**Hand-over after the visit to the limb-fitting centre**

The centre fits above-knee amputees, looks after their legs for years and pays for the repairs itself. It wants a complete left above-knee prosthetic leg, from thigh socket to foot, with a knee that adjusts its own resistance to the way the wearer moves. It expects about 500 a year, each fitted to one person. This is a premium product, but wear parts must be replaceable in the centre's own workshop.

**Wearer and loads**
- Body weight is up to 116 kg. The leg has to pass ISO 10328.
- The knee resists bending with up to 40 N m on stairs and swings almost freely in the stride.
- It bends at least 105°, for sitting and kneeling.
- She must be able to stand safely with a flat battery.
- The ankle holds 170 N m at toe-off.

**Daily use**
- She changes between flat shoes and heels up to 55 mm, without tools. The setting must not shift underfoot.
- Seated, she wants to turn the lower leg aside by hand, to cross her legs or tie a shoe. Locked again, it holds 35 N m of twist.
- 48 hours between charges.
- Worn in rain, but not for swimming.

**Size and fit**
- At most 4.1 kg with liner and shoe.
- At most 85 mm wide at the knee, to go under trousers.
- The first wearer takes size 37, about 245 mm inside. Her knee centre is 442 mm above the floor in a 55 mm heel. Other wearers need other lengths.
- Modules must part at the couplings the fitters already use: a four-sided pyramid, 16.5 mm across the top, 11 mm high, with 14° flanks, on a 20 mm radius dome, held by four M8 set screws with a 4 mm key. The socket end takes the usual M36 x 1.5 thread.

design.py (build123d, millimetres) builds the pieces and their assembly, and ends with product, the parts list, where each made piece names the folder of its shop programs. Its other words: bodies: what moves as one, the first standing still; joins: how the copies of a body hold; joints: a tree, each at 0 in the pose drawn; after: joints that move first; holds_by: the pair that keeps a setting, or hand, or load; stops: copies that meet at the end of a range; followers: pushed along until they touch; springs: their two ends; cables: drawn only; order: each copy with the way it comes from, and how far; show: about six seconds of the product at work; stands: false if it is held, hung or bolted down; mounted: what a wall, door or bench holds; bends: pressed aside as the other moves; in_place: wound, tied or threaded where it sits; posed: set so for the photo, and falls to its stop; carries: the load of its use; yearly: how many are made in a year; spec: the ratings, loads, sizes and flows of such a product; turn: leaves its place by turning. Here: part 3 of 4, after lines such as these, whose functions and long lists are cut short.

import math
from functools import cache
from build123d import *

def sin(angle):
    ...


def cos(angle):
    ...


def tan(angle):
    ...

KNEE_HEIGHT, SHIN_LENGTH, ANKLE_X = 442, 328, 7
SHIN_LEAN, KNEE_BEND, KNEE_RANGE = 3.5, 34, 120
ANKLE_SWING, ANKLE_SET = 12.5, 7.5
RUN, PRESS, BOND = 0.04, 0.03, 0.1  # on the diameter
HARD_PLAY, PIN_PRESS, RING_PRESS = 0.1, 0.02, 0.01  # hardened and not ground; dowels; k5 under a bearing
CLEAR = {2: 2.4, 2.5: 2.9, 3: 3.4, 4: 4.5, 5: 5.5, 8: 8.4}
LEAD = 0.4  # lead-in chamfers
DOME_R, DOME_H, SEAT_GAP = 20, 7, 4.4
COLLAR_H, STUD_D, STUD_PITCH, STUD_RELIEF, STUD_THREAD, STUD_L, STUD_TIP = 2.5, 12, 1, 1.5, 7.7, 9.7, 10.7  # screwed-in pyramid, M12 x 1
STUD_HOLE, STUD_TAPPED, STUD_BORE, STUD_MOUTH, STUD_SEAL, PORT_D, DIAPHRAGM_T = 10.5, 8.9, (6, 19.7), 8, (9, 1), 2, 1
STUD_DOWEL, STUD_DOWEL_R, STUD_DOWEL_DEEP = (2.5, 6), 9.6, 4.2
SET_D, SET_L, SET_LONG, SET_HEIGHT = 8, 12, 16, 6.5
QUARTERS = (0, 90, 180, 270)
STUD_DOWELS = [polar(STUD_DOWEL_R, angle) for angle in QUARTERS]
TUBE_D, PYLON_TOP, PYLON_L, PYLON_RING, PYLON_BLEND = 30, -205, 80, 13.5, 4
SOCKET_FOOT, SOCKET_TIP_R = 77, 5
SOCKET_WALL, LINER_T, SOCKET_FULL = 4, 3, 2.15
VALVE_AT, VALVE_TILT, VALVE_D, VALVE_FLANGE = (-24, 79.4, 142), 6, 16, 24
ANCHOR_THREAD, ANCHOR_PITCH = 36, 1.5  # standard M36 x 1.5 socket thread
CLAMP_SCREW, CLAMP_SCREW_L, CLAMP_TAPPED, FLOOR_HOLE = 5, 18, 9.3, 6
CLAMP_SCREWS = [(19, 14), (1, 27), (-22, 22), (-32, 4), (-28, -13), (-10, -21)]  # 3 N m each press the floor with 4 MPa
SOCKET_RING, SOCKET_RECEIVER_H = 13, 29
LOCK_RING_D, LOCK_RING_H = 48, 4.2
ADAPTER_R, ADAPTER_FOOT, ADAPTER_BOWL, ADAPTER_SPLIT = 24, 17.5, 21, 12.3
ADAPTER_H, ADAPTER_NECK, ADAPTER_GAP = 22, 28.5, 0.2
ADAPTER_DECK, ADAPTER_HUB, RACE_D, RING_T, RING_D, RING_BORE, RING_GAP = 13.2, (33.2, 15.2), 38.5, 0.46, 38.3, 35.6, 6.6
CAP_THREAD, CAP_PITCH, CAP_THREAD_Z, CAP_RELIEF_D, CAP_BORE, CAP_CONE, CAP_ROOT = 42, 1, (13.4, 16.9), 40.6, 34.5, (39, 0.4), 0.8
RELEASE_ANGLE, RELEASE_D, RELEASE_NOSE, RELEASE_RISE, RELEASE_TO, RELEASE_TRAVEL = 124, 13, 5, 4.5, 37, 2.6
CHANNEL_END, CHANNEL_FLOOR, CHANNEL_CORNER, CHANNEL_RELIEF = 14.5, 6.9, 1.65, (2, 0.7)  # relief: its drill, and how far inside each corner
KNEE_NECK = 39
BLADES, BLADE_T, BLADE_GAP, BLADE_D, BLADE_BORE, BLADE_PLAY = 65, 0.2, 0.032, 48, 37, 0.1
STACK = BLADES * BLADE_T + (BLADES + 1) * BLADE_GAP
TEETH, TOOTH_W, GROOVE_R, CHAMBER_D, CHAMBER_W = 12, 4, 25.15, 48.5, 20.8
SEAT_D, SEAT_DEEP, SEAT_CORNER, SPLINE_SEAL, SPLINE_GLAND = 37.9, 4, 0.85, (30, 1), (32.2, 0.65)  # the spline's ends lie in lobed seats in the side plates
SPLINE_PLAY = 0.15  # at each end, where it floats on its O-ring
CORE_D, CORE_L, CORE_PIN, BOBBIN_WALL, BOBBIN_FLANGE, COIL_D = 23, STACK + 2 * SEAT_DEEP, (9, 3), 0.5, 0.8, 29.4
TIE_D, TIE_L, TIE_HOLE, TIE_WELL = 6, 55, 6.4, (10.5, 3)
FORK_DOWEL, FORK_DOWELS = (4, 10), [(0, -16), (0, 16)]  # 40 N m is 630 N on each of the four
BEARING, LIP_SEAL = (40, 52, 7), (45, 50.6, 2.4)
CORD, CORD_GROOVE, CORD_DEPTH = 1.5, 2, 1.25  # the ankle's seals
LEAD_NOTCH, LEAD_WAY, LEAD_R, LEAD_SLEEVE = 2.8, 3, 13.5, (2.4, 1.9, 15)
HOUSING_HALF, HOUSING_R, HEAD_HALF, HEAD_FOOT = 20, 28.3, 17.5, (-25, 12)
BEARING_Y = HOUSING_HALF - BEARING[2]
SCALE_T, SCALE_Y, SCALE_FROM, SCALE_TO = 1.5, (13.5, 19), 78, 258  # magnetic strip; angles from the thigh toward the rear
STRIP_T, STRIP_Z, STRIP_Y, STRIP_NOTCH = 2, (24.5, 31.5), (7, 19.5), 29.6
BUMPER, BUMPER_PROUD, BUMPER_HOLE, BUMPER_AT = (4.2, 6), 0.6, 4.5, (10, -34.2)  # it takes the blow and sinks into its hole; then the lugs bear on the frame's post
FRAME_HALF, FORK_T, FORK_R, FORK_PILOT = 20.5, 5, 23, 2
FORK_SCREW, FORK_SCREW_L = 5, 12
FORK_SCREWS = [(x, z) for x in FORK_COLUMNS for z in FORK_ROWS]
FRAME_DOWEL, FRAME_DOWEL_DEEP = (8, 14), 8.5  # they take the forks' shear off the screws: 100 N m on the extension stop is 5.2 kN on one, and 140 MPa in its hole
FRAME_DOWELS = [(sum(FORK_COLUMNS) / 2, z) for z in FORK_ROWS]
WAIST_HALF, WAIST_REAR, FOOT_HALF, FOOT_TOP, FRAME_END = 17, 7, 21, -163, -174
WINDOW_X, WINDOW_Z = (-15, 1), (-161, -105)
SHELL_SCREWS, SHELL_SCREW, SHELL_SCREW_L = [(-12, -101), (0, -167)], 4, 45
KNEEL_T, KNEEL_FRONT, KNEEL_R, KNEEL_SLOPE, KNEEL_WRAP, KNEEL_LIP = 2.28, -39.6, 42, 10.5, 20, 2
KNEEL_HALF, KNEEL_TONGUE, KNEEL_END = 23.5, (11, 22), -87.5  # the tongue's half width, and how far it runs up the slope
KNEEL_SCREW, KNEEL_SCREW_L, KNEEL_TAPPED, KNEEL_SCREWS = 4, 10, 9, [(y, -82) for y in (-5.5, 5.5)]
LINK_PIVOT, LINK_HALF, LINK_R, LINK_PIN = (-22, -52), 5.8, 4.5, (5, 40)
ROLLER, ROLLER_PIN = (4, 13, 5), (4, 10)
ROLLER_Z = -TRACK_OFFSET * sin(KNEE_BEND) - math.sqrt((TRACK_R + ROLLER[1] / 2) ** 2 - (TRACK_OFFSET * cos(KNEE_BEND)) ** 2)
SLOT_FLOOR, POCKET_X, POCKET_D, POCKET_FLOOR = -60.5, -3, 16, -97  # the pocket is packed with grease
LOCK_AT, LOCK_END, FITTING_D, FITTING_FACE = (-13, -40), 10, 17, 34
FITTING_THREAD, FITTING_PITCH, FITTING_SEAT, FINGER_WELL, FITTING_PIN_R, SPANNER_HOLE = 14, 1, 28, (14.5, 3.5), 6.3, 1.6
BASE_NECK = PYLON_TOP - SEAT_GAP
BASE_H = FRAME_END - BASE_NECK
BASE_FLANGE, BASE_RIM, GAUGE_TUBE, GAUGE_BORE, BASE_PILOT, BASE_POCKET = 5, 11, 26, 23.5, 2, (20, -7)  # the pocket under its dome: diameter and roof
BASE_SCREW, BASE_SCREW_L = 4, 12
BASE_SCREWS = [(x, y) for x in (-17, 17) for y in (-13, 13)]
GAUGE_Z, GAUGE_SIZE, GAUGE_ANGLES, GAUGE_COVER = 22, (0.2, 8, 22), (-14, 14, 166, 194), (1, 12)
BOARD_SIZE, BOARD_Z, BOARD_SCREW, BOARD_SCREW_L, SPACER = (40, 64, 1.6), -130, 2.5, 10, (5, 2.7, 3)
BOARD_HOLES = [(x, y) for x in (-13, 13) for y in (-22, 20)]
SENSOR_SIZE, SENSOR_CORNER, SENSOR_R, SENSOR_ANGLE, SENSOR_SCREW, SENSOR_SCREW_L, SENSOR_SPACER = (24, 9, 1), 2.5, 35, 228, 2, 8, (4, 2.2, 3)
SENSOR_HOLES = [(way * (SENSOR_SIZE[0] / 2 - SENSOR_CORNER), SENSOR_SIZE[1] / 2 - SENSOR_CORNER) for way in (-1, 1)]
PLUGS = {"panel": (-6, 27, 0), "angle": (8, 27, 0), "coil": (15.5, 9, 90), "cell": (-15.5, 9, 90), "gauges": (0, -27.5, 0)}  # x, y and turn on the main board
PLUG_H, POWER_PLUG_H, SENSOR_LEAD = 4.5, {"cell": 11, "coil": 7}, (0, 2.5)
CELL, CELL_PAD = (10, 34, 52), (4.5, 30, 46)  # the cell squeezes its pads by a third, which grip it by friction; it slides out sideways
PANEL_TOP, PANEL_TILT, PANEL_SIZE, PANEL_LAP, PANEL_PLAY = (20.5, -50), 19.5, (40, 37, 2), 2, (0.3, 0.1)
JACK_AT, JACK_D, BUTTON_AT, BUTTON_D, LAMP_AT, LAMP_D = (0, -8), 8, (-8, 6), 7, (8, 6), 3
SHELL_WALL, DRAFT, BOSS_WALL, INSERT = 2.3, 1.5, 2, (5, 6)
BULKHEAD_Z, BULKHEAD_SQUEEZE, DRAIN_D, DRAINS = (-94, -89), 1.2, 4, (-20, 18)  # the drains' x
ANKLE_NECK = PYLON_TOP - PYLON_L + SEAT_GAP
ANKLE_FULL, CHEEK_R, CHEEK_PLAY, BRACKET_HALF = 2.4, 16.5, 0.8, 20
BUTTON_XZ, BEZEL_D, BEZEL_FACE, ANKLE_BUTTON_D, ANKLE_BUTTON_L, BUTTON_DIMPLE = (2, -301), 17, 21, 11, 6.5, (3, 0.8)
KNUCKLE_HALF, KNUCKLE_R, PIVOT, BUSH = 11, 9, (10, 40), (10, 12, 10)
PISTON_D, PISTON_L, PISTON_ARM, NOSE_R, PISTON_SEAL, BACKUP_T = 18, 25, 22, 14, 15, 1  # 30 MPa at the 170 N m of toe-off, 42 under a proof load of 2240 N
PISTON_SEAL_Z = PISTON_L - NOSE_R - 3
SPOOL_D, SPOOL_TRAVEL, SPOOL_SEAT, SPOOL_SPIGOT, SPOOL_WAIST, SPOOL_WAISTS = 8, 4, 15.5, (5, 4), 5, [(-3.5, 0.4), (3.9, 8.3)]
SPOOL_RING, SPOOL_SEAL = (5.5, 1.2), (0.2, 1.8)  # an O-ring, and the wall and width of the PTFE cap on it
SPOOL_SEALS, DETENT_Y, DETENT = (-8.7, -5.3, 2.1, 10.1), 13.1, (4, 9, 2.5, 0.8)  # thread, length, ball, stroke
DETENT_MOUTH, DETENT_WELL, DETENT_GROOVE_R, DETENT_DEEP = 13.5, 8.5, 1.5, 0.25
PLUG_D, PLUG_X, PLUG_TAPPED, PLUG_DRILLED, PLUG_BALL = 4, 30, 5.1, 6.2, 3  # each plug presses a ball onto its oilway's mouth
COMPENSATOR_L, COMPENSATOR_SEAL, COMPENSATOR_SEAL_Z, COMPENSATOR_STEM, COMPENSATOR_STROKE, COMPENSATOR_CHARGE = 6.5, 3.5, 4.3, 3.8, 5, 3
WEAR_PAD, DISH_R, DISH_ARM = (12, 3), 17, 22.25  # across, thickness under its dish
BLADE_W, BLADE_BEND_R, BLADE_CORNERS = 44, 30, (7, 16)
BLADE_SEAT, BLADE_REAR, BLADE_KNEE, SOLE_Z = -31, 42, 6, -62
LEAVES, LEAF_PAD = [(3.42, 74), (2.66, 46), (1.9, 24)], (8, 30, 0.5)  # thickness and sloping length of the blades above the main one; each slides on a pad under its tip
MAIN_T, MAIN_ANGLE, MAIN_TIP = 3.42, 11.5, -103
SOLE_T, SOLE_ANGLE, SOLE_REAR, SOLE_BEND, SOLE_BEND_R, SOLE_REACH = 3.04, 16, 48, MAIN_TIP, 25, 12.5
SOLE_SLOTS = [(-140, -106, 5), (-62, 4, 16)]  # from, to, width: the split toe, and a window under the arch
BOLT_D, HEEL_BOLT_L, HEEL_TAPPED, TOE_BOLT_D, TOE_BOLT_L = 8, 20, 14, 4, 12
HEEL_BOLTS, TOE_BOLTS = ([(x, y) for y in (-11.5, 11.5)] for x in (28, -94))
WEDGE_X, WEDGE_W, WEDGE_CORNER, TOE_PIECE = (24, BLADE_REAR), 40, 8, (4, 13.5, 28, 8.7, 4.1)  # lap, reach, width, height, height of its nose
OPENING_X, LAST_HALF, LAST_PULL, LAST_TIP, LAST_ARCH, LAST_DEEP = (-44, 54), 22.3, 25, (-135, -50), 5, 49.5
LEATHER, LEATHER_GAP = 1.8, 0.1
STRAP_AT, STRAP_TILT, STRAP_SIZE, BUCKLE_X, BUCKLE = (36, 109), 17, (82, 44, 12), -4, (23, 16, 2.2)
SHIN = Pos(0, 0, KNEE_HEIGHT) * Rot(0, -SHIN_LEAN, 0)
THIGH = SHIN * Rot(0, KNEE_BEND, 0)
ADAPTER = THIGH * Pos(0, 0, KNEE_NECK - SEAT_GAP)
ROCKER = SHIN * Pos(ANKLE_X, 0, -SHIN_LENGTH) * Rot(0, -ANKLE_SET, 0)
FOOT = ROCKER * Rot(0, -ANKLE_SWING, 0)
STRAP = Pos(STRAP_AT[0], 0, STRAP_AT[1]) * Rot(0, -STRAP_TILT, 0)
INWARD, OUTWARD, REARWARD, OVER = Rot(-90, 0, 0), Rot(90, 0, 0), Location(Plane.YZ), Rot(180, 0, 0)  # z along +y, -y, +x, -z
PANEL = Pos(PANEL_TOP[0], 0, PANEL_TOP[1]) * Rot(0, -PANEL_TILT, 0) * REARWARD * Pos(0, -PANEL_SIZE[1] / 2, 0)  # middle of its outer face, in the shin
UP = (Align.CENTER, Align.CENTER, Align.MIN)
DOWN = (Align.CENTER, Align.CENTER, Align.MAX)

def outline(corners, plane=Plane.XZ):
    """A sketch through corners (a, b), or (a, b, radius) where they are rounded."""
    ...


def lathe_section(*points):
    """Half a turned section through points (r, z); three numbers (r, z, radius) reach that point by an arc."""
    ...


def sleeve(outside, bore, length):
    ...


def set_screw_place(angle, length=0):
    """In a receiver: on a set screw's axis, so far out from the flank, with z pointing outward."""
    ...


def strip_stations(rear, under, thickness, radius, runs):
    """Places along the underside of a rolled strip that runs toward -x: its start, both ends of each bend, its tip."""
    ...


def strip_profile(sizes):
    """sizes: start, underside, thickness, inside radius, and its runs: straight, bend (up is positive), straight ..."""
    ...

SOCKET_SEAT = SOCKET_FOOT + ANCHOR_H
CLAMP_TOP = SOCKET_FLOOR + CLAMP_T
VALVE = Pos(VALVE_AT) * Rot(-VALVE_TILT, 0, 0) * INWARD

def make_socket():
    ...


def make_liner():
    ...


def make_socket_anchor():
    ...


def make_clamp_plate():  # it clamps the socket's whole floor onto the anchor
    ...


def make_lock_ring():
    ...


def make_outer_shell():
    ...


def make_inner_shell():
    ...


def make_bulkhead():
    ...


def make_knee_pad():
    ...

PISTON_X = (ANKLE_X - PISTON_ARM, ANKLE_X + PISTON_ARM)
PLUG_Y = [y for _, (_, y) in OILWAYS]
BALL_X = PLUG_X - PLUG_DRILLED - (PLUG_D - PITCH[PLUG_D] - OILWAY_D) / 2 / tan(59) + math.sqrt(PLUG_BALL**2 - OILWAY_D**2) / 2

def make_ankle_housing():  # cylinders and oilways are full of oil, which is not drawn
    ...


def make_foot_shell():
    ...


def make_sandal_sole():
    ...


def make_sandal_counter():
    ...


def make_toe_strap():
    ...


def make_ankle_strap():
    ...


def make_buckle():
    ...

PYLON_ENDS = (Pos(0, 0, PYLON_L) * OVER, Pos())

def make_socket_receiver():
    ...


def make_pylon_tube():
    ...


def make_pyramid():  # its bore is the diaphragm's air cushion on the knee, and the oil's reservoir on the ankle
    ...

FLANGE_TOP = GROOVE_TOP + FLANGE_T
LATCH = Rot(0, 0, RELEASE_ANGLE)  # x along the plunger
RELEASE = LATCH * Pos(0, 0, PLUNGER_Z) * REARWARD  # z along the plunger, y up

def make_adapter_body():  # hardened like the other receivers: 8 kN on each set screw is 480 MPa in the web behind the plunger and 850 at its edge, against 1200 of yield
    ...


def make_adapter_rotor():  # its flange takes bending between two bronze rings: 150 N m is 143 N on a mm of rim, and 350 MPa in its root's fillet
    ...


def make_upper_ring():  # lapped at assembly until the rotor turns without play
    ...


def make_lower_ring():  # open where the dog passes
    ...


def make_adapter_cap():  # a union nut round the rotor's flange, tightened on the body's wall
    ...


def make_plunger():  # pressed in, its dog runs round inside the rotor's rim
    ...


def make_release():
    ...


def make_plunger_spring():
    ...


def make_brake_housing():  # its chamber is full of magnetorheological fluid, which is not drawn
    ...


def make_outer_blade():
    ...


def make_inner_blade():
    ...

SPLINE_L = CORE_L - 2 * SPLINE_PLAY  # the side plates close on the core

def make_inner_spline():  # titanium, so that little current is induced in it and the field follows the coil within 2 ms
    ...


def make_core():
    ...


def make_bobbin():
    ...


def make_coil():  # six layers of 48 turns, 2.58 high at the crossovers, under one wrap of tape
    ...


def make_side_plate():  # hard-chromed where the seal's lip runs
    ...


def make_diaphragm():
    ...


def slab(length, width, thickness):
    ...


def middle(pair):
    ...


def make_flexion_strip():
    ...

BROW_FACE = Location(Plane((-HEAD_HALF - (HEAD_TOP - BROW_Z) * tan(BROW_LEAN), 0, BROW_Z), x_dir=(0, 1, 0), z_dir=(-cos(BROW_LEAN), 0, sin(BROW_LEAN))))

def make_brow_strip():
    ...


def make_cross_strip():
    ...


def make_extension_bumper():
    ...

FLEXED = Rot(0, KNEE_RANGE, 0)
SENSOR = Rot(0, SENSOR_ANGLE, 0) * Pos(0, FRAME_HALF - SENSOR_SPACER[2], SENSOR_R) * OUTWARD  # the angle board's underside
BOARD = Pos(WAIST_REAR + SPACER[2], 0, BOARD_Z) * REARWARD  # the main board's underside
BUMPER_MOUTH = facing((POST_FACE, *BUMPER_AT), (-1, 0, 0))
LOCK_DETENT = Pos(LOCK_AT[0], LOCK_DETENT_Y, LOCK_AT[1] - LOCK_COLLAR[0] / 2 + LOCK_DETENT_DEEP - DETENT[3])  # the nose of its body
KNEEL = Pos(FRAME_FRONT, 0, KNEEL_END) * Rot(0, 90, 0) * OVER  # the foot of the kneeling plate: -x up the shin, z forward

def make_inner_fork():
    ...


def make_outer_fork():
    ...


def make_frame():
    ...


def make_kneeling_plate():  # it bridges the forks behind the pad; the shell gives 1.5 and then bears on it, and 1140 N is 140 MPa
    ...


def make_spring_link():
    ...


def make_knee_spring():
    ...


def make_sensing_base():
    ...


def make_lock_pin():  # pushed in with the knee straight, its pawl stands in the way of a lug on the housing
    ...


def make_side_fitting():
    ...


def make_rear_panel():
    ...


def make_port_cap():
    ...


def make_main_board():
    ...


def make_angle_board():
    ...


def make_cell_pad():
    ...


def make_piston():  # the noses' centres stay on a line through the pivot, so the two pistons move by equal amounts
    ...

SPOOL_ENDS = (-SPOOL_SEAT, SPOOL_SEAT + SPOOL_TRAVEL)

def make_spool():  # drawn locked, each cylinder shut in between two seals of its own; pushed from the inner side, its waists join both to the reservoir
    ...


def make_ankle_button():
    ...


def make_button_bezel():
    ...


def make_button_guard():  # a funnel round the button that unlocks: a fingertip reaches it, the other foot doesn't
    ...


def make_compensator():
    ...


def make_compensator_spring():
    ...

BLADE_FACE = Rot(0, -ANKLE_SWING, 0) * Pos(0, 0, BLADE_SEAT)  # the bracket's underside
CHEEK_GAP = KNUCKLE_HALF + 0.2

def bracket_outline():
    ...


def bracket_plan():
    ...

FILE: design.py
def make_foot_bracket():
    with BuildPart() as part:
        extrude(bracket_outline(), amount=BRACKET_HALF, both=True)
        extrude(bracket_plan(), amount=40, both=True, mode=Mode.INTERSECT)
        with Locations((0, 0, -NOSE_R)):
            Box(80, 2 * CHEEK_GAP, 40, align=UP, mode=Mode.SUBTRACT)
            with Locations((DISH_ARM, 0), (-DISH_ARM, 0)):
                Cylinder((WEAR_PAD[0] + HARD_PLAY) / 2, WEAR_PAD[1], align=DOWN, mode=Mode.SUBTRACT)
        Cylinder((PIVOT[0] - PRESS) / 2, 2 * BRACKET_HALF, rotation=(90, 0, 0), mode=Mode.SUBTRACT)
        with Locations(*[BLADE_FACE * Pos(x, y, 0) * OVER for x, y in HEEL_BOLTS]):
            Cylinder(BOLT_D / 2, HEEL_TAPPED, align=DOWN, mode=Mode.SUBTRACT)
    return part.part


WEAR_PAD_RIM = WEAR_PAD[1] + DISH_R - math.sqrt(DISH_R**2 - (WEAR_PAD[0] / 2) ** 2)


def wear_pad_rim():
    return (0, 0), (WEAR_PAD[0] / 2 - LEAD, 0), (WEAR_PAD[0] / 2, LEAD), (WEAR_PAD[0] / 2, WEAR_PAD_RIM)


def make_wear_pad():  # dished, so that a piston's nose presses on it with 1.4 GPa at 170 N m
    with BuildPart() as part:
        revolve(lathe_section(*wear_pad_rim(), (0, WEAR_PAD[1], DISH_R)), Axis.Z)
    return part.part


# A stepped pack of four stainless blades, thinner toward the top, so that they share the bending of toe-off evenly.
# The heel's load goes straight up through the wedge into the clamp, and bends the main blade back by 200 MPa at most.

MAIN_UNDER = BLADE_SEAT - MAIN_T - sum(thickness for thickness, _ in LEAVES)
MAIN_SLOPE = (MAIN_UNDER - SOLE_Z - SOLE_T - (2 * BLADE_BEND_R + MAIN_T) * (1 - cos(MAIN_ANGLE))) / sin(MAIN_ANGLE)
MAIN_FLAT = BLADE_KNEE - (2 * BLADE_BEND_R + MAIN_T) * sin(MAIN_ANGLE) - MAIN_SLOPE * cos(MAIN_ANGLE)
MAIN_BLADE = (BLADE_REAR, MAIN_UNDER, MAIN_T, BLADE_BEND_R, [BLADE_REAR - BLADE_KNEE, -MAIN_ANGLE, MAIN_SLOPE, MAIN_ANGLE, MAIN_FLAT - MAIN_TIP])
SOLE_BLADE = (SOLE_REAR, SOLE_Z, SOLE_T, SOLE_BEND_R, [SOLE_REAR - SOLE_BEND, SOLE_ANGLE, SOLE_REACH])


def leaf(k):
    """The sizes of a blade above the main one. Each bends a little further forward than the one under it, which leaves room for its pad."""
    (thickness, run), below = LEAVES[k], MAIN_T + sum(t for t, _ in LEAVES[:k])
    return BLADE_REAR, MAIN_UNDER + below, thickness, BLADE_BEND_R + below, [BLADE_REAR - BLADE_KNEE + (k + 1) * LEAF_PAD[2] / sin(MAIN_ANGLE), -MAIN_ANGLE, run]


def blade(sizes, holes, slots=()):
    places, half = strip_stations(*sizes), BLADE_W / 2
    with BuildPart() as part:
        extrude(strip_profile(sizes), amount=half, both=True)
        for place, way, r in ((places[0], -1, BLADE_CORNERS[1]), (places[-1], 1, BLADE_CORNERS[0])):
            with BuildSketch(Plane(place)):
                with Locations((0, half), (0, -half)):
                    Rectangle(2 * r, 2 * r)
                with Locations((way * r, half - r), (way * r, r - half)):
                    Circle(r, mode=Mode.SUBTRACT)
            extrude(amount=sizes[2] + 1, both=True, mode=Mode.SUBTRACT)
        for spots, d in holes:
            with Locations(*spots):
                Cylinder(d / 2, 80, align=DOWN, mode=Mode.SUBTRACT)
        for start, end, width in slots:
            with BuildSketch():
                with Locations(((start + end) / 2, 0)):
                    SlotCenterToCenter(end - start, width)
            extrude(amount=-80, mode=Mode.SUBTRACT)
    return part.part


def make_top_blade():
    return blade(leaf(2), [(HEEL_BOLTS, CLEAR[BOLT_D])])


def make_third_blade():
    return blade(leaf(1), [(HEEL_BOLTS, CLEAR[BOLT_D])])


def make_second_blade():
    return blade(leaf(0), [(HEEL_BOLTS, CLEAR[BOLT_D])])


def make_main_blade():
    return blade(MAIN_BLADE, [(HEEL_BOLTS, CLEAR[BOLT_D]), (TOE_BOLTS, CLEAR[TOE_BOLT_D])])


def make_sole_blade():
    with BuildPart() as part:
        add(blade(SOLE_BLADE, [], SOLE_SLOTS))
        with Locations(*[Pos(x, y, SOLE_Z) * OVER for x, y in TOE_BOLTS]):
            CounterSinkHole(CLEAR[TOE_BOLT_D] / 2, 1.12 * TOE_BOLT_D, counter_sink_angle=90)
    return part.part


def make_blade_pad():
    return slab(*LEAF_PAD)


def make_heel_wedge():  # a cushion that gives 7 mm at heel strike
    (front, rear), half, floor, head = WEDGE_X, WEDGE_W / 2, SOLE_Z + SOLE_T, button_head(BOLT_D)
    with BuildPart() as part:
        extrude(outline([(front, -half), (rear, -half, WEDGE_CORNER), (rear, half, WEDGE_CORNER), (front, half)], Plane.XY.offset(floor)), amount=MAIN_UNDER - floor)
        with Locations(*[Pos(x, y, MAIN_UNDER) * OVER for x, y in HEEL_BOLTS]):
            add(Solid.revolve(lathe_section((0, 0), *head, (0, head[-1][1])).face(), 360, Axis.Z), mode=Mode.SUBTRACT)
    return part.part


def make_toe_piece():  # fills the shell's toe room
    (lap, reach, width, high, nose), roof = TOE_PIECE, tan(LAST_PULL + SOLE_ANGLE)
    with BuildPart() as part:
        corners = [(0, 0), (0, SOLE_T), (lap, SOLE_T), (lap, high, 1), ((high - nose) / roof - reach, high, 2), (-reach, nose, 1), (nose * roof - reach, 0, 1)]
        extrude(outline(corners), amount=width / 2, both=True)
    return part.part



KEY, LOW_KEY, CAP_HEAD = {4: 3, 6: 5}, {4: 2.5, 5: 3, 8: 5}, {4: 7, 6: 10}


def screw(d, length, head, key, deep):
    """A shank with that head, given as points (r, z), and a hexagon socket."""
    with BuildPart() as part:
        revolve(lathe_section((0, -length), (0.39 * d, -length), (d / 2, 0.11 * d - length), *head, (0, head[-1][1])), Axis.Z)
        with BuildSketch(Plane.XY.offset(head[-1][1])):
            RegularPolygon(key / 2, 6, major_radius=False)
        extrude(amount=-deep, mode=Mode.SUBTRACT)
    return part.part


def cap_screw(d, length):
    r = CAP_HEAD[d] / 2
    return screw(d, length, [(d / 2, 0), (r, 0), (r, 0.9 * d), (0.9 * r, d)], KEY[d], 0.55 * d)


def countersunk_screw(d, length):
    return screw(d, length, [(d / 2, -0.62 * d), (1.12 * d, 0)], LOW_KEY[d], 0.44 * d)


def button_head(d):
    return (0.875 * d, 0), (0.875 * d, 0.08 * d), (0.42 * d, 0.55 * d, -d)


def button_screw(d, length):
    return screw(d, length, [(d / 2, 0), *button_head(d)], LOW_KEY[d], 0.4 * d)


def set_screw(d, length):
    return screw(d, length, [(d / 2, -0.05 * d), (0.45 * d, 0)], d / 2, 0.45 * d)


def pan_screw(d, length):
    with BuildPart() as part:
        revolve(lathe_section((0, -length), (0.39 * d, -length), (d / 2, 0.11 * d - length), (d / 2, 0), (d, 0), (d, 0.36 * d), (0.6 * d, 0.8 * d), (0, 0.8 * d)), Axis.Z)
        with Locations((0, 0, 0.8 * d)):
            for turn in (0, 90):
                Box(d, 0.2 * d, d, rotation=(0, 0, turn), mode=Mode.SUBTRACT)
    return part.part


def nut(d, flats, height):
    with BuildPart() as part:
        with BuildSketch():
            RegularPolygon(flats / 2, 6, major_radius=False)
            Circle(d / 2, mode=Mode.SUBTRACT)
        extrude(amount=height)
    return part.part


def dowel(d, length):
    with BuildPart() as part:
        Cylinder(d / 2, length, align=UP)
        chamfer(part.edges().filter_by(GeomType.CIRCLE), min(0.1 * d, 0.6))
    return part.part


def o_ring(bore, cord=CORD):
    with BuildPart() as part:
        Torus((bore + cord) / 2, cord / 2)
    return part.part


def make_backup_ring():  # on the O-ring's dry side, it shuts the piston's gap
    with BuildPart() as part:
        add(sleeve(PISTON_D, PISTON_D - 2 * CORD_DEPTH, BACKUP_T))
        with Locations((PISTON_D / 2, 0, BACKUP_T / 2)):
            Box(6, 0.05, 6, rotation=(60, 0, 0), mode=Mode.SUBTRACT)  # scarf
    return part.part


def make_plug_ball():
    with BuildPart() as part:
        Sphere(PLUG_BALL / 2)
    return part.part


def make_spool_seal():  # the cap slides lightly, and keeps its O-ring out of the gap and the ports
    return sleeve(SPOOL_D + RUN, SPOOL_D + RUN - 2 * SPOOL_SEAL[0], SPOOL_SEAL[1])


def make_brake_seal():  # a U of PTFE, open toward the fluid; the steel spring in it is left out
    lip, back, wide, wall = LIP_SEAL[0] / 2 - RUN, LIP_SEAL[1] / 2 + 0.1, LIP_SEAL[2], 0.6
    with BuildPart() as part:
        revolve(lathe_section((lip, 0), (lip + wall, 0), (lip + 1.5 * wall, wide - wall), (back - wall, wide - wall), (back - wall, 0), (back - 0.2, 0), (back, LEAD), (back, wide),
                              (lip + 0.3, wide), (lip, wall)), Axis.Z)
    return part.part


def bearing_ring(bore, outside):
    """A ring of the knee's bearing, with the groove of its 3 mm balls."""
    with BuildPart() as part:
        with BuildSketch(Plane.XZ) as section:
            with Locations(((bore + outside) / 4, BEARING[2] / 2)):
                Rectangle((outside - bore) / 2, BEARING[2])
            chamfer(section.vertices(), 0.28)
            with Locations((middle(BEARING[:2]) / 2, BEARING[2] / 2)):
                Circle(1.52, mode=Mode.SUBTRACT)
        revolve(axis=Axis.Z)
    return part.part


def make_bearing_balls():
    r, z = middle(BEARING[:2]) / 2, BEARING[2] / 2
    with BuildPart() as part:
        revolve(lathe_section((r - 0.5, z - 0.6), (r + 0.5, z - 0.6), (r + 0.5, z + 1.8), (r - 0.5, z + 1.8)), Axis.Z)  # cage
        with Locations((0, 0, z)):
            with PolarLocations(r, 28):
                Sphere(1.5)
    return part.part


def make_pivot_bush():
    bore, outside, length = BUSH
    with BuildPart() as part:
        add(sleeve(outside, bore + RUN, length))
        chamfer(part.edges().filter_by(GeomType.CIRCLE), 0.2)
    return part.part


def make_detent_body():
    d, length, ball, stroke = DETENT
    r = ball / 2
    lip = 0.12 * r
    with BuildPart() as part:
        Cylinder(d / 2, length, align=DOWN)
        chamfer(part.edges().filter_by(GeomType.CIRCLE), 0.08 * d)
        Cylinder(math.sqrt(r * r - (r - stroke - lip) ** 2) + 0.02, lip, align=DOWN, mode=Mode.SUBTRACT)  # rolled in, keeps the ball
        with Locations((0, 0, -lip)):
            Cylinder(r + 0.05, 0.6 * length, align=DOWN, mode=Mode.SUBTRACT)  # room for the spring
        with Locations((0, 0, -length)):
            Box(2 * d, 0.6, 0.7, align=UP, mode=Mode.SUBTRACT)
    return part.part


def make_detent_ball():
    with BuildPart() as part:
        with Locations((0, 0, DETENT[3] - DETENT[2] / 2)):
            Sphere(DETENT[2] / 2)
    return part.part


def make_air_valve():
    r, flange = VALVE_D / 2 - BOND, VALVE_FLANGE / 2
    with BuildPart() as part:
        revolve(lathe_section((2, -SOCKET_WALL), (r, -SOCKET_WALL), (r, 0), (flange, 0), (flange, 2), (flange - 2, 4), (5, 4), (5, 6), (0, 6), (0, 1), (2, 1)), Axis.Z)
    return part.part


def make_magnetic_scale():
    with BuildPart() as part:
        revolve(lathe_section(*[(r, y) for r, y in ((HOUSING_R, SCALE_Y[0]), (HOUSING_R + SCALE_T, SCALE_Y[0]), (HOUSING_R + SCALE_T, SCALE_Y[1]), (HOUSING_R, SCALE_Y[1]))]),
                Axis.Z, SCALE_TO - SCALE_FROM)
    return part.part


def make_strain_gauge():
    (thick, long, arc), r = GAUGE_SIZE, GAUGE_TUBE / 2
    with BuildPart() as part:
        revolve(lathe_section((r, -long / 2), (r + thick, -long / 2), (r + thick, long / 2), (r, long / 2)), Axis.Z, arc)
    return part.part


def make_gauge_cover():  # over the gauges and their leads' solder
    (thick, long), (gauge, grid, _), r = GAUGE_COVER, GAUGE_SIZE, GAUGE_TUBE / 2
    with BuildPart() as part:
        Cylinder(r + thick, long)
        Cylinder(r, long, mode=Mode.SUBTRACT)
        Cylinder(r + gauge, grid, mode=Mode.SUBTRACT)
    return part.part


def make_cell():
    with BuildPart() as part:
        Box(*CELL)
        fillet(part.edges().filter_by(Axis.Z), 0.25 * CELL[0])
    return part.part


def make_charging_socket():
    r = JACK_D / 2
    with BuildPart() as part:
        revolve(lathe_section((0, -13), (3.25, -13), (3.25, -8), (r, -8), (r, 0), (5, 0), (5, 2), (2.8, 2), (2.8, -7), (1, -7), (1, -4), (0, -4)), Axis.Z)
    return part.part


def make_power_button():
    r = BUTTON_D / 2
    with BuildPart() as part:
        revolve(lathe_section((0, -8), (r, -8), (r, 0), (r + 1.5, 0), (r + 1, 1.2), (r - 0.8, 1.2), (r - 1.2, 2.2), (0, 2.2)), Axis.Z)
    return part.part


def make_status_lamp():
    r = LAMP_D / 2
    with BuildPart() as part:
        revolve(lathe_section((0, 0), (r + 0.4, 0), (r + 0.4, 1), (r, 1), (r, 3.7), (0, 3.7 + r, -r)), Axis.Z)
        Box(3, 0.5, 4, align=DOWN)
    return part.part


def make_shell_insert():
    with BuildPart() as part:
        Cylinder(INSERT[0] / 2, INSERT[1], align=DOWN)
        Hole(SHELL_SCREW / 2)
    return part.part


# ---------------------------------------------------------------- assembly

SOCKET_RECEIVER = ADAPTER * Pos(0, 0, ADAPTER_NECK - SEAT_GAP)
PYLON = SHIN * Pos(0, 0, PYLON_TOP - PYLON_L)
UPPER_RECEIVER, LOWER_RECEIVER = (PYLON * end for end in PYLON_ENDS)
RECEIVERS = (SOCKET_RECEIVER, ADAPTER, UPPER_RECEIVER, LOWER_RECEIVER)
STUDS = (THIGH * Pos(0, 0, KNEE_NECK), SHIN * Pos(0, 0, ANKLE_NECK))
BASE = SHIN * Pos(0, 0, BASE_NECK) * OVER
LOCK = SHIN * Pos(LOCK_AT[0], 0, LOCK_AT[1])
SPOOL = SHIN * Pos(BUTTON_XZ[0], 0, BUTTON_XZ[1])
PISTONS = [SHIN * Pos(x, 0, (x - ANKLE_X) * tan(ANKLE_SET) - SHIN_LENGTH) for x in PISTON_X]
DETENT_NOSE = SPOOL * Pos((SPOOL_D - RUN) / 2 - DETENT_DEEP + DETENT[3], DETENT_Y, 0) * Rot(0, -90, 0)
RESERVOIR = STUDS[1] * Pos(0, 0, -COLLAR_H - STUD_HOLE)  # its floor
TOE_TIP = FOOT * strip_stations(*SOLE_BLADE)[-1]
SIDES = (OUTWARD, INWARD)
LONG_SCREWS = [(UPPER_RECEIVER, 0), (LOWER_RECEIVER, 0), (SOCKET_RECEIVER, 0), (SOCKET_RECEIVER, 180)]  # at the rear, and one at the front
SHORT_SCREWS = [(place, angle) for place in RECEIVERS for angle in QUARTERS if (place, angle) not in LONG_SCREWS]
INNER_BLADES, OUTER_BLADES = range(0, BLADES, 2), range(1, BLADES, 2)


def in_stack(k):
    return INWARD * Pos(0, 0, BLADE_GAP + k * (BLADE_T + BLADE_GAP) - STACK / 2)


if __name__ == "__main__":
    alignment_screw, long_alignment_screw, plug = set_screw(SET_D, SET_L), set_screw(SET_D, SET_LONG), set_screw(PLUG_D, PLUG_D)
    pyramid, side_plate, side_fitting, bulkhead, frame_dowel = make_pyramid(), make_side_plate(), make_side_fitting(), make_bulkhead(), dowel(*FRAME_DOWEL)
    inner_blade, outer_blade, flexion_strip = make_inner_blade(), make_outer_blade(), make_flexion_strip()
    outer_ring, inner_ring, balls = bearing_ring(47.8, BEARING[1]), bearing_ring(BEARING[0], 44.2), make_bearing_balls()
    brake_seal, spline_seal, piston_seal, spool_ring, spool_seal = make_brake_seal(), o_ring(*SPLINE_SEAL), o_ring(PISTON_SEAL), o_ring(*SPOOL_RING), make_spool_seal()
    stud_dowel, fork_dowel, fork_screw, base_screw = dowel(*STUD_DOWEL), dowel(*FORK_DOWEL), countersunk_screw(FORK_SCREW, FORK_SCREW_L), cap_screw(BASE_SCREW, BASE_SCREW_L)
    shell_screw, insert, gauge, cell_pad = cap_screw(SHELL_SCREW, SHELL_SCREW_L), make_shell_insert(), make_strain_gauge(), make_cell_pad()
    board_screw, board_spacer, sensor_screw, sensor_spacer = pan_screw(BOARD_SCREW, BOARD_SCREW_L), sleeve(*SPACER), pan_screw(SENSOR_SCREW, SENSOR_SCREW_L), sleeve(*SENSOR_SPACER)
    piston, ankle_button, pivot_bush, wear_pad = make_piston(), make_ankle_button(), make_pivot_bush(), make_wear_pad()
    backup_ring, plug_ball, plate_screw = make_backup_ring(), make_plug_ball(), cap_screw(KNEEL_SCREW, KNEEL_SCREW_L)
    blade_pad, heel_bolt, toe_bolt, toe_nut = make_blade_pad(), button_screw(BOLT_D, HEEL_BOLT_L), countersunk_screw(TOE_BOLT_D, TOE_BOLT_L), nut(TOE_BOLT_D, 7, 3.2)
    clamp_screw = countersunk_screw(CLAMP_SCREW, CLAMP_SCREW_L)
    assembly = Compound(children=[
        THIGH * make_socket(),  # Socket-1
        THIGH * make_liner(),  # Liner-1
        THIGH * VALVE * make_air_valve(),  # Air valve-1
        THIGH * make_socket_anchor(),  # Socket anchor-1
        THIGH * make_clamp_plate(),  # Clamp plate-1

        *[THIGH * Pos(x, y, CLAMP_TOP) * clamp_screw for x, y in CLAMP_SCREWS],  # Clamp screw
        THIGH * Pos(0, 0, SOCKET_FOOT - LOCK_RING_H) * make_lock_ring(),  # Lock ring-1
        SOCKET_RECEIVER * make_socket_receiver(),  # Socket receiver-1
        *[place * set_screw_place(angle, SET_L) * alignment_screw for place, angle in SHORT_SCREWS],  # Alignment screw
        *[place * set_screw_place(angle, SET_LONG) * long_alignment_screw for place, angle in LONG_SCREWS],  # Long alignment screw
        ADAPTER * make_adapter_rotor(),  # Adapter rotor-1
        ADAPTER * make_adapter_body(),  # Adapter body-1
        ADAPTER * LATCH * Pos(0, 0, ADAPTER_DECK) * make_lower_ring(),  # Lower bearing ring-1
        ADAPTER * Pos(0, 0, FLANGE_TOP) * make_upper_ring(),  # Upper bearing ring-1
        ADAPTER * make_adapter_cap(),  # Adapter cap-1
        ADAPTER * LATCH * make_plunger(),  # Plunger-1
        ADAPTER * RELEASE * Pos(0, RELEASE_RISE, 0) * make_release(),  # Release-1
        ADAPTER * RELEASE * Pos(0, 0, CHANNEL_END) * make_plunger_spring(),  # Plunger spring-1
        THIGH * make_brake_housing(),  # Brake housing-1
        STUDS[0] * pyramid,  # Pyramid-1
        *[place * Pos(x, y, -COLLAR_H - STUD_DOWEL_DEEP) * stud_dowel for place in STUDS for x, y in STUD_DOWELS],  # Pyramid dowel
        THIGH * Pos(0, 0, KNEE_NECK - COLLAR_H - STUD_HOLE) * make_diaphragm(),  # Diaphragm-1
        THIGH * Rot(0, -90, 0) * Pos(0, 0, HOUSING_R + 0.2) * plug,  # Plug-1
        THIGH * Rot(0, SCALE_FROM - 90, 0) * INWARD * make_magnetic_scale(),  # Magnetic scale-1
        *[THIGH * Pos(HEAD_HALF, side * middle(STRIP_Y), middle(STRIP_Z)) * REARWARD * flexion_strip for side in (-1, 1)],  # Flexion strip
        THIGH * BROW_FACE * make_brow_strip(),  # Brow strip-1
        *[THIGH * in_stack(k) * outer_blade for k in OUTER_BLADES],  # Outer blade
        *[SHIN * in_stack(k) * inner_blade for k in INNER_BLADES],  # Inner blade
        SHIN * INWARD * Pos(0, 0, -SPLINE_L / 2) * make_inner_spline(),  # Inner spline-1
        SHIN * INWARD * make_core(),  # Core-1
        SHIN * INWARD * make_bobbin(),  # Bobbin-1
        SHIN * INWARD * make_coil(),  # Coil-1
        *[SHIN * side * Pos(0, 0, STACK / 2) * side_plate for side in SIDES],  # Side plate
        SHIN * INWARD * Pos(-LEAD_R, 0, CORE_L / 2) * sleeve(*LEAD_SLEEVE),  # Lead sleeve-1
        *[SHIN * side * Pos(0, 0, (CORE_L - SPLINE_PLAY - SPLINE_GLAND[1]) / 2) * spline_seal for side in SIDES],  # Spline seal
        *[SHIN * side * Pos(x, y, HOUSING_HALF - FORK_DOWEL[1] / 2) * fork_dowel for side in SIDES for x, y in FORK_DOWELS],  # Fork dowel
        *[THIGH * side * Pos(0, 0, CHAMBER_W / 2) * brake_seal for side in SIDES],  # Brake seal
        *[THIGH * side * Pos(0, 0, BEARING_Y) * outer_ring for side in SIDES],  # Bearing outer ring
        *[SHIN * side * Pos(0, 0, BEARING_Y) * inner_ring for side in SIDES],  # Bearing inner ring
        *[SHIN * side * Pos(0, 0, BEARING_Y) * balls for side in SIDES],  # Bearing balls
        SHIN * make_outer_fork(),  # Outer fork-1
        SHIN * make_inner_fork(),  # Inner fork-1
        SHIN * OUTWARD * Pos(0, 0, FRAME_HALF + FORK_T - TIE_WELL[1]) * cap_screw(TIE_D, TIE_L),  # Tie bolt-1
        SHIN * INWARD * Pos(0, 0, FRAME_HALF + FORK_T) * nut(TIE_D, 10, 5.2),  # Tie nut-1
        SHIN * make_frame(),  # Frame-1
        *[SHIN * Pos(x, 0, z) * side * Pos(0, 0, FRAME_HALF - FRAME_DOWEL_DEEP) * frame_dowel for side in SIDES for x, z in FRAME_DOWELS],  # Frame dowel
        SHIN * KNEEL * make_kneeling_plate(),  # Kneeling plate-1
        *[SHIN * KNEEL * Pos(KNEEL_END - z, y, KNEEL_T) * plate_screw for y, z in KNEEL_SCREWS],  # Plate screw
        *[SHIN * Pos(x, 0, z) * side * Pos(0, 0, FRAME_HALF + FORK_T) * fork_screw for side in SIDES for x, z in FORK_SCREWS],  # Fork screw
        SHIN * FLEXED * Pos(HEAD_HALF + STRIP_T, 0, 0) * REARWARD * make_cross_strip(),  # Cross strip-1
        SHIN * BUMPER_MOUTH * Pos(0, 0, BUMPER_PROUD - BUMPER[1]) * make_extension_bumper(),  # Extension bumper-1
        SHIN * make_spring_link(),  # Spring link-1
        SHIN * Pos(LINK_PIVOT[0], -LINK_PIN[1] / 2, LINK_PIVOT[1]) * INWARD * dowel(*LINK_PIN),  # Link pin-1
        SHIN * Pos(0, -ROLLER_PIN[1] / 2, ROLLER_Z) * INWARD * dowel(*ROLLER_PIN),  # Roller pin-1
        SHIN * Pos(0, -ROLLER[2] / 2, ROLLER_Z) * INWARD * sleeve(6.9, ROLLER[0], ROLLER[2]),  # Roller inner ring-1
        SHIN * Pos(0, -ROLLER[2] / 2, ROLLER_Z) * INWARD * sleeve(ROLLER[1], 6.9 + RUN, ROLLER[2]),  # Roller outer ring-1
        SHIN * Pos(POCKET_X, 0, POCKET_FLOOR) * make_knee_spring(),  # Extension spring-1
        LOCK * INWARD * make_lock_pin(),  # Lock pin-1
        SHIN * LOCK_DETENT * make_detent_body(),  # Lock detent body-1
        SHIN * LOCK_DETENT * make_detent_ball(),  # Lock detent ball-1
        *[LOCK * side * side_fitting for side in SIDES],  # Side fitting
        BASE * make_sensing_base(),  # Sensing base-1
        *[BASE * Pos(x, y, BASE_FLANGE - BASE_H) * base_screw for x, y in BASE_SCREWS],  # Base screw
        *[BASE * Rot(0, 0, angle - GAUGE_SIZE[2] / 2) * Pos(0, 0, -GAUGE_Z) * gauge for angle in GAUGE_ANGLES],  # Strain gauge
        BASE * Pos(0, 0, -GAUGE_Z) * make_gauge_cover(),  # Gauge cover-1
        SHIN * Pos(middle(WINDOW_X), 0, middle(WINDOW_Z)) * make_cell(),  # Cell-1
        *[SHIN * Pos(x, 0, middle(WINDOW_Z)) * REARWARD * cell_pad for x in (WINDOW_X[0], WINDOW_X[1] - CELL_PAD[0])],  # Cell pad
        SHIN * BOARD * make_main_board(),  # Main board-1
        *[SHIN * BOARD * Pos(x, y, -SPACER[2]) * board_spacer for x, y in BOARD_HOLES],  # Board spacer
        *[SHIN * BOARD * Pos(x, y, BOARD_SIZE[2]) * board_screw for x, y in BOARD_HOLES],  # Board screw
        SHIN * SENSOR * make_angle_board(),  # Angle board-1
        *[SHIN * SENSOR * Pos(x, y, -SENSOR_SPACER[2]) * sensor_spacer for x, y in SENSOR_HOLES],  # Sensor spacer
        *[SHIN * SENSOR * Pos(x, y, SENSOR_SIZE[2]) * sensor_screw for x, y in SENSOR_HOLES],  # Sensor screw
        SHIN * make_outer_shell(),  # Outer shell-1
        SHIN * make_inner_shell(),  # Inner shell-1
        *[SHIN * place * bulkhead for place in (Pos(0, 0, BULKHEAD_Z[1]) * OVER, Pos(0, 0, BULKHEAD_Z[0]))],  # Bulkhead
        *[SHIN * Pos(x, -WAIST_HALF, z) * INWARD * insert for x, z in SHELL_SCREWS],  # Shell insert
        *[SHIN * Pos(x, WAIST_HALF + 2.5, z) * INWARD * shell_screw for x, z in SHELL_SCREWS],  # Shell screw
        SHIN * make_knee_pad(),  # Kneeling pad-1
        SHIN * PANEL * Pos(0, 0, -PANEL_SIZE[2]) * make_rear_panel(),  # Rear panel-1
        SHIN * PANEL * Pos(*JACK_AT, 0) * make_charging_socket(),  # Charging socket-1
        SHIN * PANEL * Pos(*JACK_AT, -PANEL_SIZE[2]) * OVER * nut(JACK_D, 10, 2),  # Socket nut-1
        SHIN * PANEL * Pos(*JACK_AT, 2) * make_port_cap(),  # Port cap-1
        SHIN * PANEL * Pos(*BUTTON_AT, 0) * make_power_button(),  # Power button-1
        SHIN * PANEL * Pos(*BUTTON_AT, -PANEL_SIZE[2]) * OVER * nut(BUTTON_D, 9, 2),  # Button nut-1
        SHIN * PANEL * Pos(*LAMP_AT, -PANEL_SIZE[2] - 1) * make_status_lamp(),  # Status lamp-1
        PYLON * make_pylon_tube(),  # Pylon tube-1
        SHIN * make_ankle_housing(),  # Ankle housing-1
        STUDS[1] * pyramid,  # Pyramid-2
        RESERVOIR * Pos(0, 0, (STUD_HOLE - STUD_L) / 2) * o_ring(*STUD_SEAL),  # Stud seal-1
        RESERVOIR * Pos(0, 0, COMPENSATOR_CHARGE) * make_compensator(),  # Compensator-1
        RESERVOIR * Pos(0, 0, COMPENSATOR_CHARGE + COMPENSATOR_SEAL_Z) * o_ring(COMPENSATOR_SEAL),  # Compensator seal-1
        RESERVOIR * Pos(0, 0, COMPENSATOR_CHARGE + COMPENSATOR_L) * make_compensator_spring(),  # Compensator spring-1
        *[SHIN * Pos(BALL_X, y, BUTTON_XZ[1]) * plug_ball for y in PLUG_Y],  # Plug ball
        *[SHIN * Pos(BALL_X + PLUG_BALL / 2 + PLUG_D, y, BUTTON_XZ[1]) * REARWARD * plug for y in PLUG_Y],  # Plug
        *[place * piston for place in PISTONS],  # Piston
        *[place * Pos(0, 0, PISTON_SEAL_Z) * piston_seal for place in PISTONS],  # Piston seal
        *[place * Pos(0, 0, PISTON_SEAL_Z - CORD_GROOVE / 2 - BACKUP_T) * backup_ring for place in PISTONS],  # Backup ring
        SPOOL * INWARD * make_spool(),  # Spool-1
        *[SPOOL * INWARD * Pos(0, 0, y) * spool_ring for y in SPOOL_SEALS],  # Spool ring
        *[SPOOL * INWARD * Pos(0, 0, y - SPOOL_SEAL[1] / 2) * spool_seal for y in SPOOL_SEALS],  # Spool seal
        *[SPOOL * Pos(0, y, 0) * side * ankle_button for y, side in zip(SPOOL_ENDS, SIDES)],  # Ankle button
        SPOOL * OUTWARD * Pos(0, 0, SPOOL_SEAT) * make_button_bezel(),  # Button bezel-1
        SPOOL * INWARD * Pos(0, 0, SPOOL_SEAT) * make_button_guard(),  # Button guard-1
        DETENT_NOSE * make_detent_body(),  # Detent body-1
        DETENT_NOSE * make_detent_ball(),  # Detent ball-1
        *[ROCKER * side * Pos(0, 0, KNUCKLE_HALF - BUSH[2]) * pivot_bush for side in SIDES],  # Pivot bush
        ROCKER * INWARD * Pos(0, 0, -PIVOT[1] / 2) * dowel(*PIVOT),  # Pivot pin-1
        ROCKER * make_foot_bracket(),  # Foot bracket-1
        *[ROCKER * Pos(way * DISH_ARM, 0, -NOSE_R - WEAR_PAD[1]) * wear_pad for way in (-1, 1)],  # Wear pad
        FOOT * make_top_blade(),  # Top blade-1
        FOOT * make_third_blade(),  # Third blade-1
        FOOT * make_second_blade(),  # Second blade-1
        *[FOOT * strip_stations(*leaf(k))[-1] * Pos(LEAF_PAD[0] / 2, 0, -LEAF_PAD[2]) * blade_pad for k in range(len(LEAVES))],  # Blade pad
        FOOT * make_main_blade(),  # Main blade-1
        FOOT * make_sole_blade(),  # Sole blade-1
        *[FOOT * Pos(x, y, MAIN_UNDER) * OVER * heel_bolt for x, y in HEEL_BOLTS],  # Heel bolt
        *[FOOT * Pos(x, y, SOLE_Z) * OVER * toe_bolt for x, y in TOE_BOLTS],  # Toe bolt
        *[FOOT * Pos(x, y, SOLE_Z + SOLE_T + MAIN_T) * toe_nut for x, y in TOE_BOLTS],  # Toe nut
        FOOT * make_heel_wedge(),  # Heel wedge-1
        TOE_TIP * make_toe_piece(),  # Toe piece-1
        FOOT * make_foot_shell(),  # Foot shell-1
        Pos() * make_sandal_sole(),  # Sandal sole-1
        Pos() * make_sandal_counter(),  # Sandal counter-1
        Pos() * make_toe_strap(),  # Toe strap-1
        STRAP * make_ankle_strap(),  # Ankle strap-1
        STRAP * Pos(BUCKLE_X, -STRAP_SIZE[1] / 2 - LEATHER, 0) * OUTWARD * make_buckle(),  # Buckle-1
    ])


# ---------------------------------------------------------------- product


def point(place, x=0, y=0, z=0):
    return [round(v, 3) for v in (place * Pos(x, y, z)).position]


def way(place, x=0, y=0, z=0):
    return [round(v, 6) for v in (place * Pos(x, y, z)).position - place.position]


def copies(name, first, last=None):
    return [f"{name}-{k}" for k in (range(first, last + 1) if last else range(1, first + 1))]


def made(folder, material, finish, *threads):
    return {"folder": folder, "material": material, "finish": finish, **({"threads": list(threads)} if threads else {})}


def unit(name, material, finish, grams, **more):
    return {"bought": name, "material": material, "finish": finish, "grams": grams, **more}


def thread(male, d, pitch, start, end):
    return {"male": male, "d": d, "pitch": pitch, "from": list(start), "to": list(end)}


def stud_thread(neck):
    return thread(False, STUD_D, STUD_PITCH, (0, 0, neck - COLLAR_H), (0, 0, neck - COLLAR_H - STUD_TAPPED))


def put(names, direction=None, travel=60):
    return {"put": [names] if isinstance(names, str) else names, **({"from": direction, "travel": travel} if direction else {})}


def group(name, *steps):
    return {"group": name, "steps": list(steps)}


def lead(d, finish, *points):
    """A cable in the shin through those points."""
    ahead = [Vector(b) - Vector(a) for a, b in zip(points, points[1:])]
    ways = [ahead[0], *[a.normalized() + b.normalized() for a, b in zip(ahead, ahead[1:])], ahead[-1]]
    return {"d": d, "finish": finish, "through": [["shin", point(SHIN, *p), way(SHIN, *w.normalized())] for p, w in zip(points, ways)]}


def plug_in(name, along=0, rise=6):
    """The last points of a lead, down into its plug on the main board."""
    (x, y, turn), top = PLUGS[name], POWER_PLUG_H.get(name, PLUG_H)
    return [point(BOARD * Pos(x, y, BOARD_SIZE[2]) * Rot(0, 0, turn), along, 0, top + z) for z in (rise, 0)]


def through_bulkhead(x):
    """The points of a lead that is pinched between the two bulkheads."""
    return [(x, 0, z) for z in BULKHEAD_Z[::-1]]


def behind_panel(at, depth):
    return [point(PANEL, *at, -z) for z in (depth, depth + 2)]


def alignment(place, names):
    return [put(name, way(place * set_screw_place(angle), z=1), 25) for name, angle in zip(names, QUARTERS)]


LIGHT_GREY, DARK_GREY, SKIN, POLISHED = "#cfd4d4", "#3c4145", "#f0b896", "#dcd9d2 polished metal"
ALLOY, TITANIUM = "aluminium 7075-T6", "titanium grade 2"
STAINLESS = "stainless steel 420"  # hardened
IN, OUT = [0, 1, 0], [0, -1, 0]
SHIN_UP, SHIN_DOWN, SHIN_REAR, SHIN_FRONT = way(SHIN, z=1), way(SHIN, z=-1), way(SHIN, x=1), way(SHIN, x=-1)
THIGH_UP, THIGH_DOWN, FOOT_UP, FOOT_DOWN = way(THIGH, z=1), way(THIGH, z=-1), way(FOOT, z=1), way(FOOT, z=-1)
RELEASE_OUT, PANEL_OUT, PANEL_IN = way(ADAPTER * RELEASE, z=1), way(SHIN * PANEL, z=1), way(SHIN * PANEL, z=-1)
KNEE_BEARING = "thin section bearing 40 x 52 x 7, radial, 3.4 kN, 2RS"
DETENT_UNIT, LOCK_DETENT_UNIT = "ball plunger M4 x 9, slot, steel, 4 to 9 N", "ball plunger 4 x 9, smooth, stainless, 2.5 to 6 N"
STRAIGHT, FOLDED, HEEL_LOW, HEEL_HIGH = -KNEE_BEND, KNEE_RANGE - KNEE_BEND, -ANKLE_SWING - ANKLE_SET, ANKLE_SWING - ANKLE_SET
SOCKET_SCREWS, ADAPTER_SCREWS = ["Long alignment screw-3", "Alignment screw-1", "Long alignment screw-4", "Alignment screw-2"], copies("Alignment screw", 3, 6)
PYLON_SCREWS = [[f"Long alignment screw-{k + 1}", *copies("Alignment screw", 7 + 3 * k, 9 + 3 * k)] for k in (0, 1)]
UPPER_BLADES = ["Second blade-1", "Third blade-1", "Top blade-1"]
SHOE, SANDAL = "heeled sandal, size 37", ["Sandal sole-1", "Sandal counter-1", "Toe strap-1", "Ankle strap-1", "Buckle-1"]
FORK_WAY, SHELL_SWING = FRAME_HALF + FORK_T + 2.5, 14  # the foot shell goes on toe first, then its heel is swung up

product = {
    "name": "Above-knee prosthetic leg with a magnetorheological knee",
    "yearly": 500,
    "pieces": {
        "Socket": made("socket", "PC", f"{LIGHT_GREY} paint"),
        "Liner": made("liner", "silicone", "#b9bcbc rubber"),
        "Air valve": unit("one-way expulsion valve for suction sockets, 16 mm", "ABS", "grey plastic", 4),
        "Socket anchor": made("socket_anchor", ALLOY, f"{LIGHT_GREY} paint", thread(False, ANCHOR_THREAD, ANCHOR_PITCH, (0, 0, SOCKET_FOOT), (0, 0, SOCKET_SEAT))),
        "Clamp plate": made("clamp_plate", ALLOY, "black anodised"),
        "Clamp screw": {"bought": f"ISO10642 M{CLAMP_SCREW}x{CLAMP_SCREW_L}", "finish": "zinc steel"},  # locked by a nylon patch
        "Lock ring": made("lock_ring", STAINLESS, f"{LIGHT_GREY} paint", thread(False, ANCHOR_THREAD, ANCHOR_PITCH, (0, 0, 0), (0, 0, LOCK_RING_H))),
        "Socket receiver": made("socket_receiver", STAINLESS, POLISHED, thread(True, ANCHOR_THREAD, ANCHOR_PITCH, (0, 0, SOCKET_RECEIVER_H), (0, 0, SOCKET_RING))),
        "Alignment screw": {"bought": f"ISO4026 M{SET_D}x{SET_L}", "finish": "zinc steel"},
        "Long alignment screw": {"bought": f"ISO4026 M{SET_D}x{SET_LONG}", "finish": "zinc steel"},
        "Adapter rotor": made("adapter_rotor", STAINLESS, "stainless steel"),
        "Adapter body": made("adapter_body", STAINLESS, "#70767a paint", thread(True, CAP_THREAD, CAP_PITCH, (0, 0, CAP_THREAD_Z[1]), (0, 0, CAP_THREAD_Z[0]))),
        "Lower bearing ring": made("lower_ring", "phosphor bronze", "bronze"),
        "Upper bearing ring": made("upper_ring", "phosphor bronze", "bronze"),

        "Adapter cap": made("adapter_cap", STAINLESS, "#70767a paint", thread(False, CAP_THREAD, CAP_PITCH, (0, 0, ADAPTER_SPLIT + ADAPTER_GAP), (0, 0, CAP_THREAD_Z[1]))),
        "Plunger": made("plunger", STAINLESS, "blackened steel"),
        "Release": made("release", ALLOY, "#70767a anodised"),
        "Plunger spring": made("plunger_spring", "stainless steel 304", "stainless steel"),
        "Brake housing": made("brake_housing", ALLOY, "black anodised", stud_thread(KNEE_NECK)),
        "Pyramid": made("pyramid", STAINLESS, "stainless steel", thread(True, STUD_D, STUD_PITCH, (0, 0, -COLLAR_H - STUD_RELIEF), (0, 0, -COLLAR_H - STUD_THREAD))),
        "Pyramid dowel": {"bought": "ISO2338 {}x{}".format(*STUD_DOWEL)},
        "Diaphragm": made("diaphragm", "rubber NBR", "black rubber"),
        "Plug": {"bought": f"ISO4026 M{PLUG_D}x{PLUG_D}"},
        "Magnetic scale": unit("magnetic scale tape 5.5 x 1.5, rubber-bonded NdFeB, 0.55 T, sine-magnetised with a period of 68 mm, self-adhesive", "rubber", "#3a2f2a rubber", 4),
        "Flexion strip": made("flexion_strip", "rubber NBR", "black rubber"),
        "Brow strip": made("brow_strip", "rubber EPDM", f"{LIGHT_GREY} rubber"),
        "Outer blade": made("outer_blade", "spring steel", "steel"),
        "Inner blade": made("inner_blade", "spring steel", "steel"),
        "Inner spline": made("inner_spline", TITANIUM, "titanium"),
        "Core": made("core", "mild steel S235", "steel"),
        "Bobbin": made("bobbin", "acetal (POM)", "white plastic"),
        "Coil": unit("coil of 2 x 144 turns of 0.4 mm enamelled copper wire in parallel, 0.82 ohm, 2.7 A peak", "copper", "copper", 27),
        "Side plate": made("side_plate", "mild steel S235", "steel"),
        "Lead sleeve": unit("silicone sleeving 2.4 x 1.9, 15 long", "silicone", "white rubber", 0.04),
        "Spline seal": {"bought": "ORING {}x{}".format(*SPLINE_SEAL)},
        "Fork dowel": {"bought": "ISO2338 {}x{}".format(*FORK_DOWEL)},
        "Brake seal": unit("spring-energised PTFE rotary lip seal {} x {} x {}, light spring".format(*LIP_SEAL), "PTFE", "dark grey plastic", 1.6, flexible=True),
        "Bearing outer ring": unit(KNEE_BEARING, "bearing steel 100Cr6", "steel", 15.1),
        "Bearing inner ring": unit(KNEE_BEARING, "bearing steel 100Cr6", "steel", 13.3),
        "Bearing balls": unit(KNEE_BEARING, "bearing steel 100Cr6", "steel", 3.5),
        **{name: made(name.lower().replace(" ", "_"), ALLOY, "black anodised",
                      thread(False, FITTING_THREAD, FITTING_PITCH, *[(LOCK_AT[0], side * y, LOCK_AT[1]) for y in (FRAME_HALF + FORK_T, FRAME_HALF)]))
           for name, side in (("Outer fork", -1), ("Inner fork", 1))},
        "Tie bolt": {"bought": f"ISO4762 M{TIE_D}x{TIE_L}", "finish": "zinc steel"},
        "Tie nut": {"bought": f"ISO4032 M{TIE_D}", "finish": "zinc steel"},
        "Frame": made("frame", ALLOY, "black anodised"),
        "Frame dowel": {"bought": "ISO2338 {}x{}".format(*FRAME_DOWEL)},
        "Kneeling plate": made("kneeling_plate", "aluminium 6061-T6", "black anodised"),
        "Plate screw": {"bought": f"ISO4762 M{KNEEL_SCREW}x{KNEEL_SCREW_L}"},
        "Fork screw": {"bought": f"ISO10642 M{FORK_SCREW}x{FORK_SCREW_L}"},
        "Cross strip": made("cross_strip", "rubber NBR", "black rubber"),
        "Extension bumper": made("extension_bumper", "TPU", "black rubber"),
        "Spring link": made("spring_link", ALLOY, "aluminium"),
        "Link pin": {"bought": "ISO2338 {}x{}".format(*LINK_PIN)},
        "Roller pin": {"bought": "ISO2338 {}x{}".format(*ROLLER_PIN)},
        "Roller inner ring": {"bought": "BEARING 624"},
        "Roller outer ring": {"bought": "BEARING 624"},
        "Extension spring": made("extension_spring", "spring steel", "zinc steel"),
        "Lock pin": made("lock_pin", STAINLESS, "blackened steel"),
        "Lock detent body": unit(LOCK_DETENT_UNIT, "stainless steel 303", "stainless steel", 0.67),
        "Lock detent ball": unit(LOCK_DETENT_UNIT, "hardened steel", "hardened steel", 0.064),
        "Side fitting": made("side_fitting", ALLOY, "black anodised", thread(True, FITTING_THREAD, FITTING_PITCH, (0, 0, FITTING_SEAT - 2), (0, 0, FRAME_HALF))),
        "Sensing base": made("sensing_base", STAINLESS, "stainless steel"),
        "Base screw": {"bought": f"ISO4762 M{BASE_SCREW}x{BASE_SCREW_L}"},
        "Strain gauge": unit("foil strain gauge 1000 ohm, 8 x 5", "PET", "#c9802a plastic", 0.05),
        "Gauge cover": unit("neutral-cure silicone potting, brushed on 1 thick", "silicone", "white rubber", 1),
        "Cell": unit("lithium pouch cell 103450, 3.7 V 2 Ah, 4 A peak, with protection and thermistor", "aluminium 1050-H14", "aluminium", 35),
        "Cell pad": made("cell_pad", "foam", "dark grey foam"),
        "Main board": made("main_board", "FR4", "green"),
        "Board spacer": unit("spacer 5 x 2.7 x 3", "PA6", "white plastic", 0.05),
        "Board screw": {"bought": f"ISO7045 M{BOARD_SCREW}x{BOARD_SCREW_L}"},
        "Angle board": made("angle_board", "FR4", "green"),
        "Sensor spacer": unit("spacer 4 x 2.2 x 3", "PA6", "white plastic", 0.03),
        "Sensor screw": {"bought": f"ISO7045 M{SENSOR_SCREW}x{SENSOR_SCREW_L}", "finish": "stainless steel"},  # A4, which isn't magnetic
        "Outer shell": made("outer_shell", "PC-ABS", f"{LIGHT_GREY} plastic"),
        "Inner shell": made("inner_shell", "PC-ABS", f"{LIGHT_GREY} plastic"),
        "Bulkhead": made("bulkhead", "foam", "black foam"),
        "Shell insert": {"bought": f"INSERT M{SHELL_SCREW}x{INSERT[1]}"},
        "Shell screw": {"bought": f"ISO4762 M{SHELL_SCREW}x{SHELL_SCREW_L}"},
        "Kneeling pad": made("kneeling_pad", "rubber", "#4a5054 rubber"),
        "Rear panel": made("rear_panel", "ABS", f"{DARK_GREY} plastic"),
        "Charging socket": {"bought": "JACK 5.5x2.1"},
        "Socket nut": unit("panel nut M8 x 1, 10 across, 2 thick", "brass C360", "nickel", 0.6, threads=[thread(False, JACK_D, 1, (0, 0, 0), (0, 0, 2))]),
        "Port cap": made("port_cap", "rubber", f"{DARK_GREY} rubber"),
        "Power button": unit("sealed push button 7 mm, momentary, 24 V 50 mA", "PA6", "black plastic", 1.5, threads=[thread(True, BUTTON_D, 0.75, (0, 0, 0), (0, 0, -6))]),
